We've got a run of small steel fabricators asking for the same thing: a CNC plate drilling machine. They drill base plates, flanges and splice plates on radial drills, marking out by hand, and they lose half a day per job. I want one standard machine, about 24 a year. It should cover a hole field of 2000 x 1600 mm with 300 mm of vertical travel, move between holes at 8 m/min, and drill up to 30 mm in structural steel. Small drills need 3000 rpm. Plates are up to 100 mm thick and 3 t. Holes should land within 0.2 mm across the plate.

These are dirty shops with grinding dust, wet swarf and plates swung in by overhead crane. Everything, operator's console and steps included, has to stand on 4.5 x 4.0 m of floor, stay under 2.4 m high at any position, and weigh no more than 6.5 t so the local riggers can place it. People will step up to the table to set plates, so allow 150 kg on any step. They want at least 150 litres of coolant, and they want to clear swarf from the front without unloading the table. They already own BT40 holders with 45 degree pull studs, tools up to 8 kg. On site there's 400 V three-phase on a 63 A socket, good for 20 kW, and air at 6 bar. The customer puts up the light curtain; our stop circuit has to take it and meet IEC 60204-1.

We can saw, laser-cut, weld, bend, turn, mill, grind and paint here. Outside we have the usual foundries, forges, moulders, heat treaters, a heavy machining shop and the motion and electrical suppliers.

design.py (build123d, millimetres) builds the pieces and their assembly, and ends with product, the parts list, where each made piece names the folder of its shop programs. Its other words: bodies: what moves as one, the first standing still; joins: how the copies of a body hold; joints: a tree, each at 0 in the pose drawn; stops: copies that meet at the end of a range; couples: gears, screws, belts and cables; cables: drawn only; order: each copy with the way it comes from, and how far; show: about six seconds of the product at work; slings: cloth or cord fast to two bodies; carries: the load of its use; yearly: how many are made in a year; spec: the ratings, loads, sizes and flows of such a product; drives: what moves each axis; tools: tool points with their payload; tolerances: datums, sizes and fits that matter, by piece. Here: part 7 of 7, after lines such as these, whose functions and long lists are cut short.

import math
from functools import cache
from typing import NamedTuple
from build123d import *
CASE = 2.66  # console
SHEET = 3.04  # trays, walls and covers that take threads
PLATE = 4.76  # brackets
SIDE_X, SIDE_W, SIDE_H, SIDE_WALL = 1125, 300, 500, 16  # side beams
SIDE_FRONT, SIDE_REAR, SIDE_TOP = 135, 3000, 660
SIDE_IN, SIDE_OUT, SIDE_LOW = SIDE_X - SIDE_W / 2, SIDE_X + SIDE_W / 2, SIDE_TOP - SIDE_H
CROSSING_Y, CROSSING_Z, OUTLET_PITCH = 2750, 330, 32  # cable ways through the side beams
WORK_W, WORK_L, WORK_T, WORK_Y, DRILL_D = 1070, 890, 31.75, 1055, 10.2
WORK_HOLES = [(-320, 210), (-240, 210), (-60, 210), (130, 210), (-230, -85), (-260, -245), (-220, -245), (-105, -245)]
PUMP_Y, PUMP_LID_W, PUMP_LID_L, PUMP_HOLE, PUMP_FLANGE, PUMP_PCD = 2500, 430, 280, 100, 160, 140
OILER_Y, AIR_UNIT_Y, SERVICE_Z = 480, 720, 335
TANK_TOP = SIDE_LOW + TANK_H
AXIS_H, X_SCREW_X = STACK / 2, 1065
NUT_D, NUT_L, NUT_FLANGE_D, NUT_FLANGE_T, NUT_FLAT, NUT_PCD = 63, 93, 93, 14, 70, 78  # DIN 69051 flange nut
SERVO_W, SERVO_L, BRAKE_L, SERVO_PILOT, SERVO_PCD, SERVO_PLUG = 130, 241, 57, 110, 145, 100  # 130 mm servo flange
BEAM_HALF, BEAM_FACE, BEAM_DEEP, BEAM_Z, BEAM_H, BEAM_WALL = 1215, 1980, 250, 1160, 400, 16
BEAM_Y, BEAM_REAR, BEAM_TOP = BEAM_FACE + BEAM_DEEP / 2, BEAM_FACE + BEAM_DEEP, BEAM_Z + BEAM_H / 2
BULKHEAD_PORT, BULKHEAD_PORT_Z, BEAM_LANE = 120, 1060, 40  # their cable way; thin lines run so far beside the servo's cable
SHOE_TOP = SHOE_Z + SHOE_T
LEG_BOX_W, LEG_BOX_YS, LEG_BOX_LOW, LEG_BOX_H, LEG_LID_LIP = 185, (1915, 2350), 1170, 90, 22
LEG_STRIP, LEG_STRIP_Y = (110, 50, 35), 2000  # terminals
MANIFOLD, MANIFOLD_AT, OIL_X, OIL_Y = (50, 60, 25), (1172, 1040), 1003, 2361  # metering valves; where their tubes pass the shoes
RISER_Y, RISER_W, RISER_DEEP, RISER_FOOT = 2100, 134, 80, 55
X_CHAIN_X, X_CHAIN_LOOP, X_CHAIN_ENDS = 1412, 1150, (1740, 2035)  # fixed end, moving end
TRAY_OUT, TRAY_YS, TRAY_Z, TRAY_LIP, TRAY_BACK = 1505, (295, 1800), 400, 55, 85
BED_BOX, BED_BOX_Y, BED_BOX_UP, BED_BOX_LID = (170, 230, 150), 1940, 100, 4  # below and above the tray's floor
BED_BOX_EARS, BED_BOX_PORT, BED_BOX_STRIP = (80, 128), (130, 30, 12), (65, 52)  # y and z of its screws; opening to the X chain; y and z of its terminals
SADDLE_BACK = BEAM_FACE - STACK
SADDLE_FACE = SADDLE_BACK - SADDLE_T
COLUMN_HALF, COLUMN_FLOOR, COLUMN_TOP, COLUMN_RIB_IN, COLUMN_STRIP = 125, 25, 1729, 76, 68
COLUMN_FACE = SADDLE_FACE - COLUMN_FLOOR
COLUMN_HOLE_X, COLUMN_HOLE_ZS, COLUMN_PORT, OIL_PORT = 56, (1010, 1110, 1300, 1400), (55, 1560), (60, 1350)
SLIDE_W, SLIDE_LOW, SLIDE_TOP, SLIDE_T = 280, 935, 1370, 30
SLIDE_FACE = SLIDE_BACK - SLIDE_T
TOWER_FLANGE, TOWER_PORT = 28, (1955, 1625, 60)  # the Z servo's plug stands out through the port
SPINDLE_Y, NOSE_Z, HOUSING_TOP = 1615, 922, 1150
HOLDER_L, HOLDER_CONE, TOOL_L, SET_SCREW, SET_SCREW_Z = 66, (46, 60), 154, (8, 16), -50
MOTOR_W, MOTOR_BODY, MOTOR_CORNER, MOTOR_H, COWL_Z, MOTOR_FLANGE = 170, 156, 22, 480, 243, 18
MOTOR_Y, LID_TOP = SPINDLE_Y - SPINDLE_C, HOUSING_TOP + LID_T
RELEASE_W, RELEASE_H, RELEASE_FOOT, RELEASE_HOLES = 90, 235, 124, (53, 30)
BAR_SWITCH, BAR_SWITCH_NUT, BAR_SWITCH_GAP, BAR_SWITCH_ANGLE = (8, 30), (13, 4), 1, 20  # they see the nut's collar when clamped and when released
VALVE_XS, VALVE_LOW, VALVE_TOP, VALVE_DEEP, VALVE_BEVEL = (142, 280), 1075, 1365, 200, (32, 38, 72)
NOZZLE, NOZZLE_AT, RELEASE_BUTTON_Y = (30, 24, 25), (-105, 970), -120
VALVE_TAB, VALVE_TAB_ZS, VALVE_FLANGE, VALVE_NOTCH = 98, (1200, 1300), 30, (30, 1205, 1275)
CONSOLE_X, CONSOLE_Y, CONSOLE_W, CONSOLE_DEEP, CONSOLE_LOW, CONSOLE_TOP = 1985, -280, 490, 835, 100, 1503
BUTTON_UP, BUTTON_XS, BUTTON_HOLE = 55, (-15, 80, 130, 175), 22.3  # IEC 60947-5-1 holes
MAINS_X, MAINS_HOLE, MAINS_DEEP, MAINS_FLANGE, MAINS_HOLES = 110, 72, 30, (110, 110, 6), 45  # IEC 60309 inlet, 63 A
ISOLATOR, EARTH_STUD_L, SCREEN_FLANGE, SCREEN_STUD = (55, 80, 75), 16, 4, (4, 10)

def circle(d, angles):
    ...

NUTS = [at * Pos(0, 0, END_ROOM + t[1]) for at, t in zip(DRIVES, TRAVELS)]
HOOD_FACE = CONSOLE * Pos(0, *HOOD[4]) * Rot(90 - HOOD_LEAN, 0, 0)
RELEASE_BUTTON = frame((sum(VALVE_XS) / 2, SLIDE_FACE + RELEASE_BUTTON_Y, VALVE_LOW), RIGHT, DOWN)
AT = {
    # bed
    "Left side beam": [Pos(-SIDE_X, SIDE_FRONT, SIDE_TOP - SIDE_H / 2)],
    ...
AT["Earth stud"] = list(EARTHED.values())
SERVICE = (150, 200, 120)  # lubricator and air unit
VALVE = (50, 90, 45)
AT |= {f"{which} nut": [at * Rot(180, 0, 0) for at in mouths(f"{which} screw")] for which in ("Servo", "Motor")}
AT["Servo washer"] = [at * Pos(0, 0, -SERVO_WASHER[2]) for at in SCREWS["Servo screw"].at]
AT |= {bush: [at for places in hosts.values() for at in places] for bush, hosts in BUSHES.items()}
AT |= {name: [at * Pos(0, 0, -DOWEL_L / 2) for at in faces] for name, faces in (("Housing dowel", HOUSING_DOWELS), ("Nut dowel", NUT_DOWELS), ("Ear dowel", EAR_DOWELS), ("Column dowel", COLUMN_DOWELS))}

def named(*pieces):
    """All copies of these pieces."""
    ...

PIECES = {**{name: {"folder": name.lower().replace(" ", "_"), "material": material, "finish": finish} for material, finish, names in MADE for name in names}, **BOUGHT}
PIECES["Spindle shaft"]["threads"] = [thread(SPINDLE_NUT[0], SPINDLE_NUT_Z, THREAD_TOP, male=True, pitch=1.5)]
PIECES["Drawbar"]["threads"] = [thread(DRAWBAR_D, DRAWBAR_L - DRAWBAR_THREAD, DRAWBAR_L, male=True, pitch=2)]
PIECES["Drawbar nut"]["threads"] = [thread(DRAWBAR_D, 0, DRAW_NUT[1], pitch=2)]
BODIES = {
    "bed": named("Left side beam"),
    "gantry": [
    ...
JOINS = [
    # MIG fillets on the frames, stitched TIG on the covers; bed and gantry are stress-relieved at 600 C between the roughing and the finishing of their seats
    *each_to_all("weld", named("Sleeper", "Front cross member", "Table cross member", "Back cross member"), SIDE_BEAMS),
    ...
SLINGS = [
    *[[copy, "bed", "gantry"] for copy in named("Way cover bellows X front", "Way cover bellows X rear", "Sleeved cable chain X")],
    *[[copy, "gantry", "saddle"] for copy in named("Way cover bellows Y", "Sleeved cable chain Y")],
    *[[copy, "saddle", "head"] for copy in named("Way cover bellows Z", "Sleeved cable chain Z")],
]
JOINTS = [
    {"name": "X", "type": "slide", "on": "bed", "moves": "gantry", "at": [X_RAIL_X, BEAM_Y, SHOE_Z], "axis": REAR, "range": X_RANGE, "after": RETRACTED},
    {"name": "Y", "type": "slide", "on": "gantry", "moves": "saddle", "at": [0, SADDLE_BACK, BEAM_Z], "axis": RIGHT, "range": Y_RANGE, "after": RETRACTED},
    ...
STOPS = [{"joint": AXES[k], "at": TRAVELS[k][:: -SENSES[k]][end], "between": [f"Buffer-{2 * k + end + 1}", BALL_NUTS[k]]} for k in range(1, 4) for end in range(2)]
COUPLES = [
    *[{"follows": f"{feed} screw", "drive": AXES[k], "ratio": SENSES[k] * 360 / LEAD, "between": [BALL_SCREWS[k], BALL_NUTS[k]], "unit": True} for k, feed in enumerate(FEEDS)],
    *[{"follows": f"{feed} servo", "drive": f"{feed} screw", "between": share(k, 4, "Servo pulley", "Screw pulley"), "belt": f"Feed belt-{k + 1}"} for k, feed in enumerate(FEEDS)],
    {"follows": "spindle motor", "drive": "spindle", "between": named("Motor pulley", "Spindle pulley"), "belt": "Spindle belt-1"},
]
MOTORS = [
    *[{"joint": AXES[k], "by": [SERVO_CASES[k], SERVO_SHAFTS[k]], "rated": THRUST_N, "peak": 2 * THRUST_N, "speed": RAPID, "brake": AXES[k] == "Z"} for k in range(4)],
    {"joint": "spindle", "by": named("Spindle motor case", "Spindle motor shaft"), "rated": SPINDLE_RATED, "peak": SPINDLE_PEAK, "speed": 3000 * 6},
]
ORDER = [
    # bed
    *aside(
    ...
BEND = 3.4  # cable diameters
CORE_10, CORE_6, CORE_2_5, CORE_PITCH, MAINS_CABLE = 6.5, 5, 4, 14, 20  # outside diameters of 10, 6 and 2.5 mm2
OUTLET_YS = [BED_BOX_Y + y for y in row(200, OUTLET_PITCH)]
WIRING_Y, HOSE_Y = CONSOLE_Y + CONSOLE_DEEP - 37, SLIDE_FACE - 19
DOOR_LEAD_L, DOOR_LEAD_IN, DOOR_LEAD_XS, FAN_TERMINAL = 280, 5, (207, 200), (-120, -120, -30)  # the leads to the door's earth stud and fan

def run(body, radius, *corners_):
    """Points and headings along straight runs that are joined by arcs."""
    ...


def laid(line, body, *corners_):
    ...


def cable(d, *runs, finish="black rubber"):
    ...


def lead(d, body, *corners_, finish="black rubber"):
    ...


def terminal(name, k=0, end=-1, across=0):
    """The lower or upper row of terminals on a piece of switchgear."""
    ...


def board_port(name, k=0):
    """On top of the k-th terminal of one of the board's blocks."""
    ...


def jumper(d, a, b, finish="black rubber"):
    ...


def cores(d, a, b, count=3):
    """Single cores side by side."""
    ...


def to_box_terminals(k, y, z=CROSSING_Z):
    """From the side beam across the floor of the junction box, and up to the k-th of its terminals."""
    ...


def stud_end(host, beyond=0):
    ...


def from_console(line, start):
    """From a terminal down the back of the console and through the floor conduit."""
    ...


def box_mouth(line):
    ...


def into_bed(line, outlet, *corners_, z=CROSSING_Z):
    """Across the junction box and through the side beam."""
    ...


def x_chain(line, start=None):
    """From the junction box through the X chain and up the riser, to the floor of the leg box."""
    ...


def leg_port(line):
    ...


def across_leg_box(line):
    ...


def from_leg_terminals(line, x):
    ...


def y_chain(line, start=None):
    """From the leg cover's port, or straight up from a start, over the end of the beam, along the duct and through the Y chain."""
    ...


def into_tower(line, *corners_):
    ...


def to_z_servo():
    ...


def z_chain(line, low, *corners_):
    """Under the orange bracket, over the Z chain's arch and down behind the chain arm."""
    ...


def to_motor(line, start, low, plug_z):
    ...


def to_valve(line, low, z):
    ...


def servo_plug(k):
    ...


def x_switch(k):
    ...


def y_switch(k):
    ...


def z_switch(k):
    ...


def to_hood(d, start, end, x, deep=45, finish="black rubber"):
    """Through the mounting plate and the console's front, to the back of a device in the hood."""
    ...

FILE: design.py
def to_door(d, start, end, x, finish="black rubber"):
    """Up beside the hinges, where it twists as the door swings, to the inside of the door."""
    x, y, low = CONSOLE_X + x, WIRING_Y - DOOR_LEAD_IN, end.Z - DOOR_LEAD_L
    fixed = run("bed", BEND * d, start, (start.X, y, start.Z), (start.X, y, low), (x, y, low), (x, y, low + 5 * d))
    return cable(d, fixed, run("console door", BEND * d, (x, y, end.Z - 5 * d), (x, y, end.Z), (end.X, y, end.Z), end), finish=finish)


def oil_outlet(x, end):
    """On the top or the underside of the manifold."""
    return MANIFOLD_AT[0] + x, BEAM_REAR + 14, MANIFOLD_AT[1] + end * MANIFOLD[1] / 2


def to_x_nut(hand, *corners_):
    """Down through the shoe to the flange of the nut."""
    x, z = hand * OIL_X, SIDE_TOP + AXIS_H
    return lead(4, "gantry", *corners_, (x, OIL_Y, SHOE_TOP + 100), (x, OIL_Y, z), (hand * (X_SCREW_X - NUT_FLANGE_D / 2), OIL_Y, z), finish=CLEAR)


def to_y_nut():
    """Down inside the Z column, and back through it and the saddle."""
    (port_x, port_z), (x, z), (nut_x, nut_y, nut_z) = COLUMN_PORT, OIL_PORT, (NUTS[2] * Pos(NUT_FLANGE_D / 2, 0, NUT_FLANGE_T / 2)).position
    gap, wall, front, rear, port_z = SADDLE_FACE + 15, 17 - COLUMN_HALF, COLUMN_FACE - 14, SADDLE_BACK + 14, port_z - 5
    way = [
        (wall, TOWER_PORT[0] + 14, TOWER_PORT[1] - 15), (wall, gap, port_z), (port_x, gap, port_z), (port_x, front, port_z), (x, front, z), (x, rear, z),
        (x, rear, nut_z + 20), (nut_x, nut_y, nut_z + 20), (nut_x, nut_y, nut_z),
    ]  # fmt: skip
    return cable(4, y_chain("Y oil", oil_outlet(-15, 1)), into_tower("Y oil", *way), finish=CLEAR)


def to_z_nut():
    """Behind the slide, over its upper block."""
    x, y, z = (NUTS[3] * Pos(*circle(NUT_FLANGE_D, [137])[0], 5.5)).position
    return cable(4, y_chain("Z oil", oil_outlet(-5, 1)), z_chain("Z oil", z, (-SLIDE_W / 2 - 20, y, z), (x, y, z)), finish=CLEAR)


def from_bar_switch(k):
    end, out = [(AT["Drawbar switch"][k] * Pos(0, 0, BAR_SWITCH[1] + more)).position for more in (0, 20 + 8 * k)]
    return lead(3, "head", end, out, (out.X, HOSE_Y + 10, 1227 + 14 * k), (VALVE_X, HOSE_Y + 10, 1227 + 14 * k))


VALVE_X, BOX_FRONT = sum(VALVE_XS) / 2 - VALVE[0] / 2, BED_BOX_Y + BED_BOX_STRIP[0]
Y_SERVO_WAY = [(BEAM_HALF + 35, leg_port("Y servo").Y, z) for z in (leg_port("Y servo").Z, BEAM_Z - 60)] + [(x, BEAM_Y + 40, BEAM_Z - 60) for x in (BEAM_HALF + 35, BEAM_HALF - 200)]
Y_SERVO_Z = BULKHEAD_PORT_Z - BULKHEAD_PORT / 2 + 10
MAINS_BACK = (AT["Mains inlet"][0] * Pos(0, 0, -MAINS_DEEP)).position
ISOLATOR_IN, ISOLATOR_OUT = [(AT["Isolator"][0] * Pos(x, y, z)).position for x, y, z in ((0, -ISOLATOR[1] / 2, -25), (ISOLATOR[0] / 2, 25, -ISOLATOR[2] / 2))]
SHELL_EARTH, SHELL_STUD = terminal("Terminal block", across=-145), stud_end("Console right side")
PUMP_Z, UNIT_X, UNIT_Z, UNDER_UNITS = TANK_TOP + PLATE, SIDE_IN - SERVICE[2] / 2, SERVICE_Z + 65, SERVICE_Z - 140
BLUE, CLEAR, GREEN = "blue plastic", "#e6e2cf plastic", "green plastic"
NOZZLE_IN, VALVE_MIDDLE = (NOZZLE_AT[0] - NOZZLE[0] / 2, SLIDE_FACE - NOZZLE[2] / 2, NOZZLE_AT[1]), sum(VALVE_XS) / 2
UPPER_Z, BEAM_PORT_X, BEAM_PORT_Z = CROSSING_Z + 8, BEAM_HALF - SERVO_PLUG, BEAM_Z - 117  # a second line through a cable way
OIL_WAY = ((1, BEAM_REAR + 15), (1, BEAM_Y + BEAM_LANE), (-1, BEAM_Y + BEAM_LANE), (-1, BEAM_REAR + 40))  # through the beam to the left nut
CABLES = [
    # motors
    cable(14, from_console("left X servo", terminal("Servo drive", 0)), into_bed(
        "left X servo", 5, (SIDE_X, CROSSING_Y, CROSSING_Z), (-X_SCREW_X, CROSSING_Y, CROSSING_Z), (*servo_plug(0)[:2], CROSSING_Z), servo_plug(0))),
    cable(14, from_console("right X servo", terminal("Servo drive", 1)), into_bed("right X servo", 4, (X_SCREW_X, CROSSING_Y, CROSSING_Z - 30), (*servo_plug(1)[:2], CROSSING_Z - 30), servo_plug(1))),
    cable(14, from_console("Y servo", terminal("Servo drive", 2)), x_chain("Y servo"), across_leg_box("Y servo"), laid(
        "Y servo", "gantry", leg_port("Y servo"), *Y_SERVO_WAY, (BEAM_HALF - 500, servo_plug(2)[1], Y_SERVO_Z), (*servo_plug(2)[:2], Y_SERVO_Z), servo_plug(2))),
    cable(14, from_console("Z servo", terminal("Servo drive", 3)), x_chain("Z servo"), across_leg_box("Z servo"), y_chain("Z servo"), to_z_servo()),
    to_motor("spindle", terminal("Spindle drive"), 1170, 75),
    to_motor("encoder", terminal("Spindle drive", across=40), 1200, 120),
    cable(8, from_console("pump", terminal("Contactor", 2, 1)), into_bed(
        "pump", 3, (SIDE_X + 25, CROSSING_Y - OUTLET_PITCH, CROSSING_Z), (700, CROSSING_Y - OUTLET_PITCH, CROSSING_Z), (400, PUMP_Y + 75, PUMP_Z + 165), (35, PUMP_Y + 75, PUMP_Z + 165))),
    # signals
    cable(10, from_console("signal", terminal("Control terminals", across=10)), x_chain("signal"), laid(
        "signal", "gantry", (X_CHAIN_X + 23, RISER_Y + 50, LEG_BOX_LOW - 30), (X_CHAIN_X + 23, RISER_Y + 50, LEG_BOX_LOW + 43), (X_CHAIN_X + 23, LEG_STRIP_Y + 13, LEG_BOX_LOW + 43))),
    cable(10, from_leg_terminals("signal", X_CHAIN_X), y_chain("signal"), to_valve("signal", 1190, 1218)),
    lead(4, "head", (VALVE_X, HOSE_Y, 1262), (VALVE_TAB - 25, HOSE_Y, 1262), (VALVE_TAB + 5, MOTOR_Y - 98, 1300), (5, MOTOR_Y - 98, 1330), (5, MOTOR_Y - 98, LID_TOP + COWL_Z + 35)),
    lead(4, "head", (RELEASE_BUTTON * Pos(0, 0, -45)).position, (VALVE_MIDDLE, SLIDE_FACE + RELEASE_BUTTON_Y, 1217), (VALVE_MIDDLE, SLIDE_FACE - SHEET - VALVE[2], 1217)),
    *[from_bar_switch(k) for k in range(2)],
    cable(8, from_console("bed signal", terminal("Control terminals", across=25)), laid(
        "bed signal", "bed", box_mouth("bed signal"), box_mouth("bed signal") - (45, 0, 0), (box_mouth("bed signal").X - 45, box_mouth("bed signal").Y, TRAY_Z + BED_BOX_STRIP[1]), (box_mouth("bed signal").X - 45, BOX_FRONT, TRAY_Z + BED_BOX_STRIP[1]))),
    *[switch(2 * axis + k) for axis, switch in enumerate((x_switch, y_switch, z_switch)) for k in range(2)],
    lead(
        4, "bed", (UNIT_X, OILER_Y + SERVICE[0] / 2, UNIT_Z), (UNIT_X, OILER_Y + 110, UNIT_Z), (UNIT_X, OILER_Y + 110, UNDER_UNITS), (UNIT_X, AIR_UNIT_Y + 143, UNDER_UNITS), (UNIT_X, AIR_UNIT_Y + 143, CROSSING_Z),
        (SIDE_X, AIR_UNIT_Y + 143, CROSSING_Z), (SIDE_X, OUTLET_YS[0], CROSSING_Z - 6), *to_box_terminals(2, OUTLET_YS[0], CROSSING_Z - 6),
    ),
    lead(
        4, "bed", (UNIT_X + 25, AIR_UNIT_Y + SERVICE[0] / 2, UNIT_Z), (UNIT_X + 25, AIR_UNIT_Y + 150, UNIT_Z), (UNIT_X + 25, AIR_UNIT_Y + 150, CROSSING_Z - 8),
        (SIDE_X - 20, AIR_UNIT_Y + 150, CROSSING_Z - 8), (SIDE_X - 20, OUTLET_YS[0], UPPER_Z), *to_box_terminals(3, OUTLET_YS[0], UPPER_Z),
    ),
    # air and coolant
    cable(8, laid(
        "air", "bed", (UNIT_X, AIR_UNIT_Y + SERVICE[0] / 2, UNIT_Z), (UNIT_X, AIR_UNIT_Y + 153, UNIT_Z), (UNIT_X, AIR_UNIT_Y + 153, CROSSING_Z), (SIDE_X + 75, AIR_UNIT_Y + 153, CROSSING_Z),
        (SIDE_X + 75, OUTLET_YS[1], CROSSING_Z), (SIDE_OUT, OUTLET_YS[1], CROSSING_Z)), x_chain("air", (SIDE_OUT, OUTLET_YS[1], CROSSING_Z)), across_leg_box("air"), y_chain("air"), to_valve("air", 1205, 1234), finish=BLUE),
    lead(8, "head", (VALVE_X, HOSE_Y, 1248), (VALVE_TAB + 5, HOSE_Y, 1248), (VALVE_TAB - 5, SPINDLE_Y, 1290), (RELEASE_W / 2 - 3, SPINDLE_Y, 1290), finish=BLUE),
    lead(8, "head", (VALVE_X, HOSE_Y + 9, 1270), (VALVE_TAB + 5, HOSE_Y + 9, 1270), (VALVE_TAB - 5, SPINDLE_Y, LID_TOP + RELEASE_H - 11), (RELEASE_W / 2, SPINDLE_Y, LID_TOP + RELEASE_H - 11), finish=BLUE),
    cable(12, laid(
        "coolant", "bed", (75, PUMP_Y, PUMP_Z + 35), (400, PUMP_Y, PUMP_Z + 35), (700, CROSSING_Y - 2 * OUTLET_PITCH, CROSSING_Z), (SIDE_X + 55, CROSSING_Y - 2 * OUTLET_PITCH, CROSSING_Z),
        (SIDE_X + 55, OUTLET_YS[2], CROSSING_Z), (SIDE_OUT, OUTLET_YS[2], CROSSING_Z)), x_chain("coolant", (SIDE_OUT, OUTLET_YS[2], CROSSING_Z)), across_leg_box("coolant"), y_chain("coolant"),
        z_chain("coolant", NOZZLE_AT[1] + 70, (NOZZLE_IN[0] - 70, *NOZZLE_IN[1:]), NOZZLE_IN)),
    # oil
    cable(6, laid(
        "oil", "bed", (UNIT_X - 25, OILER_Y + SERVICE[0] / 2, UNIT_Z), (UNIT_X - 25, OILER_Y + 110, UNIT_Z), (UNIT_X - 25, OILER_Y + 110, UNDER_UNITS), (UNIT_X - 25, AIR_UNIT_Y + 150, UNDER_UNITS),
        (UNIT_X - 25, AIR_UNIT_Y + 150, UPPER_Z), (SIDE_X + 65, AIR_UNIT_Y + 150, UPPER_Z), (SIDE_X + 65, OUTLET_YS[1], UPPER_Z), (SIDE_OUT, OUTLET_YS[1], UPPER_Z)),
        x_chain("oil", (SIDE_OUT, OUTLET_YS[1], UPPER_Z)), across_leg_box("oil"),
        laid("oil", "gantry", leg_port("oil"), (oil_outlet(15, 1)[0], leg_port("oil").Y, leg_port("oil").Z), Vector(oil_outlet(15, 1)) + (0, 0, 60), oil_outlet(15, 1)), finish=CLEAR),
    to_x_nut(1, oil_outlet(-15, -1), Vector(oil_outlet(-15, -1)) - (0, 0, 40)),
    to_x_nut(-1, (MANIFOLD_AT[0] - MANIFOLD[0] / 2, BEAM_REAR + 15, BEAM_PORT_Z), *[(s * BEAM_PORT_X, y, BEAM_PORT_Z) for s, y in OIL_WAY]),
    to_y_nut(),
    to_z_nut(),
    # earth
    *[jumper(5, terminal("Terminal block", 0, end, x), stud_end(host), GREEN) for host, end, x in (("Mounting plate", -1, 160), ("Gland plate", -1, -160))],
    jumper(CORE_6, terminal("Terminal block", 0, 1, 115), terminal("Power supply", across=-21), GREEN),  # to 0 V
    lead(CORE_10, "bed", SHELL_EARTH, (SHELL_EARTH.X, SHELL_STUD.Y, SHELL_EARTH.Z), (SHELL_EARTH.X, SHELL_STUD.Y, SHELL_STUD.Z), SHELL_STUD, finish=GREEN),
    to_door(5, terminal("Terminal block", 0, 1, -162), stud_end("Console back"), DOOR_LEAD_XS[0], GREEN),
    to_hood(5, terminal("Terminal block", 0, 1, 160), HOOD_FACE * Pos(-150, BUTTON_UP, 0), -28, CASE + EARTH_STUD_L, GREEN),
    cable(5, from_console("bed earth", terminal("Terminal block", 0, 1, 145)), into_bed(
        "bed earth", 3, *[(x, CROSSING_Y - OUTLET_PITCH, UPPER_Z) for x in (SIDE_X + 25, SIDE_IN - EARTH_STUD_L - 30)], stud_end("Right side beam", 30), stud_end("Right side beam"), z=UPPER_Z), finish=GREEN),
    cable(5, from_console("gantry earth", terminal("Terminal block", 0, 1, 130)), x_chain("gantry earth"), across_leg_box("gantry earth"), laid(
        "gantry earth", "gantry", leg_port("gantry earth"), (stud_end("Gantry beam").X, leg_port("gantry earth").Y, leg_port("gantry earth").Z), stud_end("Gantry beam", 26), stud_end("Gantry beam")), finish=GREEN),
    # console
    lead(MAINS_CABLE, "bed", MAINS_BACK, (MAINS_BACK.X, ISOLATOR_IN.Y, MAINS_BACK.Z), (ISOLATOR_IN.X, ISOLATOR_IN.Y, MAINS_BACK.Z), ISOLATOR_IN),
    lead(CORE_10, "bed", MAINS_BACK - (0, 0, 22), terminal("Terminal block", across=MAINS_X) + (0, 50, 0), terminal("Terminal block", across=MAINS_X), finish=GREEN),

    *[core for d, a, b in (
        (CORE_10, ISOLATOR_OUT, terminal("Breaker")), (CORE_10, terminal("Breaker", 0, 1), terminal("Line filter")), (CORE_10, terminal("Line filter", 0, 1), terminal("Contactor", 0, 1)),
        (CORE_10, terminal("Contactor"), terminal("Contactor", 1, 1)), *[(CORE_10, terminal("Contactor", 1), terminal(name, 0, 1)) for name in ("Spindle breaker", "Servo breaker")],
        *[(CORE_10, terminal("Servo breaker", k, 1), terminal("Servo breaker", k + 1, 1)) for k in range(3)],
        (CORE_6, terminal("Spindle breaker"), terminal("Spindle drive", 0, 1)), *[(CORE_2_5, terminal("Servo breaker", k), terminal("Servo drive", k, 1)) for k in range(4)],
        (CORE_2_5, terminal("Servo breaker", 2, 1), terminal("Motor breaker", 0, 1)), (CORE_2_5, terminal("Motor breaker"), terminal("Contactor", 2)),
    ) for core in cores(d, a, b)],
    *cores(CORE_2_5, terminal("Line filter", 0, 1), terminal("Control breaker", 0, 1), 2), *cores(CORE_2_5, terminal("Control breaker"), terminal("Power supply", 0, 1), 2),
    *cores(CORE_6, terminal("Power supply"), terminal("Control terminals", across=45), 2),
    *[jumper(3, a, b) for a, b in (
        *[(terminal("Control terminals", 0, 1, 52 - 5 * k), end) for k, end in enumerate((terminal("CNC unit", across=60), board_port("24V IN"), terminal("Safety relay")))],
        *[(terminal("Safety relay", 0, 1, -8 * k), terminal("Contactor", k, -1, -21)) for k in range(2)], (terminal("Safety relay", across=10), terminal("CNC unit", across=75)),
        *[(board_port("INTERLOCKS", k), terminal("Safety relay", across=-8 - 6 * k)) for k in range(2)], *[(board_port("INTERLOCKS", 2 + k), terminal("Spindle drive", 0, 1, 40 + 10 * k)) for k in range(2)],
        (terminal("Safety relay", 0, 1, -15), terminal("Spindle drive", 0, 1, -60)), (terminal("Spindle drive", 0, 1, -68), terminal("Servo drive", 0, across=28)),
        *[(terminal("Servo drive", k, across=34), terminal("Servo drive", k + 1, across=28)) for k in range(3)],
        *[(board_port("SWITCHES", 4 * k + 1), terminal("Control terminals", 0, 1, 25 - 12 * k)) for k in range(3)],
        (terminal("CNC unit", across=-60), terminal("Spindle drive", 0, 1, -40)),
        *[(terminal("CNC unit", 0, 1, 10 * k), board_port("TO CNC", 3 + 5 * k)) for k in range(2)], (terminal("CNC unit", 0, 1, 40), board_port("FROM CNC", 2)),
        *[(board_port("LOADS", 2 * k), terminal("Control terminals", 0, 1, 10 * k - 30)) for k in range(3)],
        (terminal("Control terminals", across=-30), terminal("Servo drive", 3, across=-25)), (terminal("Control terminals", across=-10), terminal("Contactor", 2, -1, 21)),
        *[(terminal("CNC unit", across=10 * k - 40), terminal("Servo drive", k, 1, 28)) for k in range(4)],
    )],
    to_hood(6, terminal("CNC unit", across=20), AT["Screen"][0] * Pos(0, -80, 0), -40),
    to_hood(4, terminal("Safety relay", 0, 1, 10), AT["Emergency stop"][0], -15),
    *[to_hood(4, terminal("CNC unit", across=30 + 8 * k), AT[name][0], 15 + 12 * k) for k, name in enumerate(("Key switch", "Start button", "Stop button"))],
    to_door(4, terminal("Control terminals", across=-45), (AT["Filter fan"][0] * Pos(FAN_TERMINAL)).position, DOOR_LEAD_XS[1]),
]  # fmt: skip


def drill_hole(hole, number):
    """Rapid to a hole, feed through the plate, and draw back."""
    return [
        {"move": {"X": WORK_Y + hole[1] - SPINDLE_Y, "Y": hole[0]}, "seconds": 0.9},
        {"move": {"Z": -15, "spindle": 2160 * number - 720}, "seconds": 0.9},
        {"move": {"Z": 200, "spindle": 2160 * number}, "seconds": 0.5},
    ]


product = {
    "name": "Moving-gantry CNC plate drilling machine",
    "yearly": 24,
    "pieces": PIECES,
    "bodies": BODIES,
    "joins": JOINS,
    "joints": JOINTS,
    "stops": STOPS,
    "couples": COUPLES,
    "slings": SLINGS,
    "drives": MOTORS,
    "tools": [{"on": "Tool holder-1", "at": [0, SPINDLE_Y, NOSE_Z - TOOL_L], "payload_kg": 8}],
    "cables": CABLES,
    "order": ORDER,
    # lined up and screwed tight first; then their dowel holes are reamed through from the front
    "tolerances": {"together": [["Z column", "Saddle"], ["Z column", "Housing spacer"], ["Z column", "Bearing housing"], ["Housing spacer", "Bearing housing"], ["Spindle housing", "Z slide"]]},
    "show": [
        {"move": {"Z": 200}, "seconds": 0.7},
        *drill_hole(WORK_HOLES[3], 1),
        *drill_hole(WORK_HOLES[5], 2),
        {"move": {"X": -1000, "Y": 500}, "seconds": 0.9},
    ],
    # three tonnes of plate on the table; a man on the stair or the ledge
    "carries": [{"on": named("Middle bar"), "newtons": 30000}, *[{"on": [copy], "newtons": 1500} for copy in ("Tread-1", "Top tread-1", "Door ledge-1")]],
    "spec": {"grams": 5_500_000, "volts": 400, "watts": 20000},
}
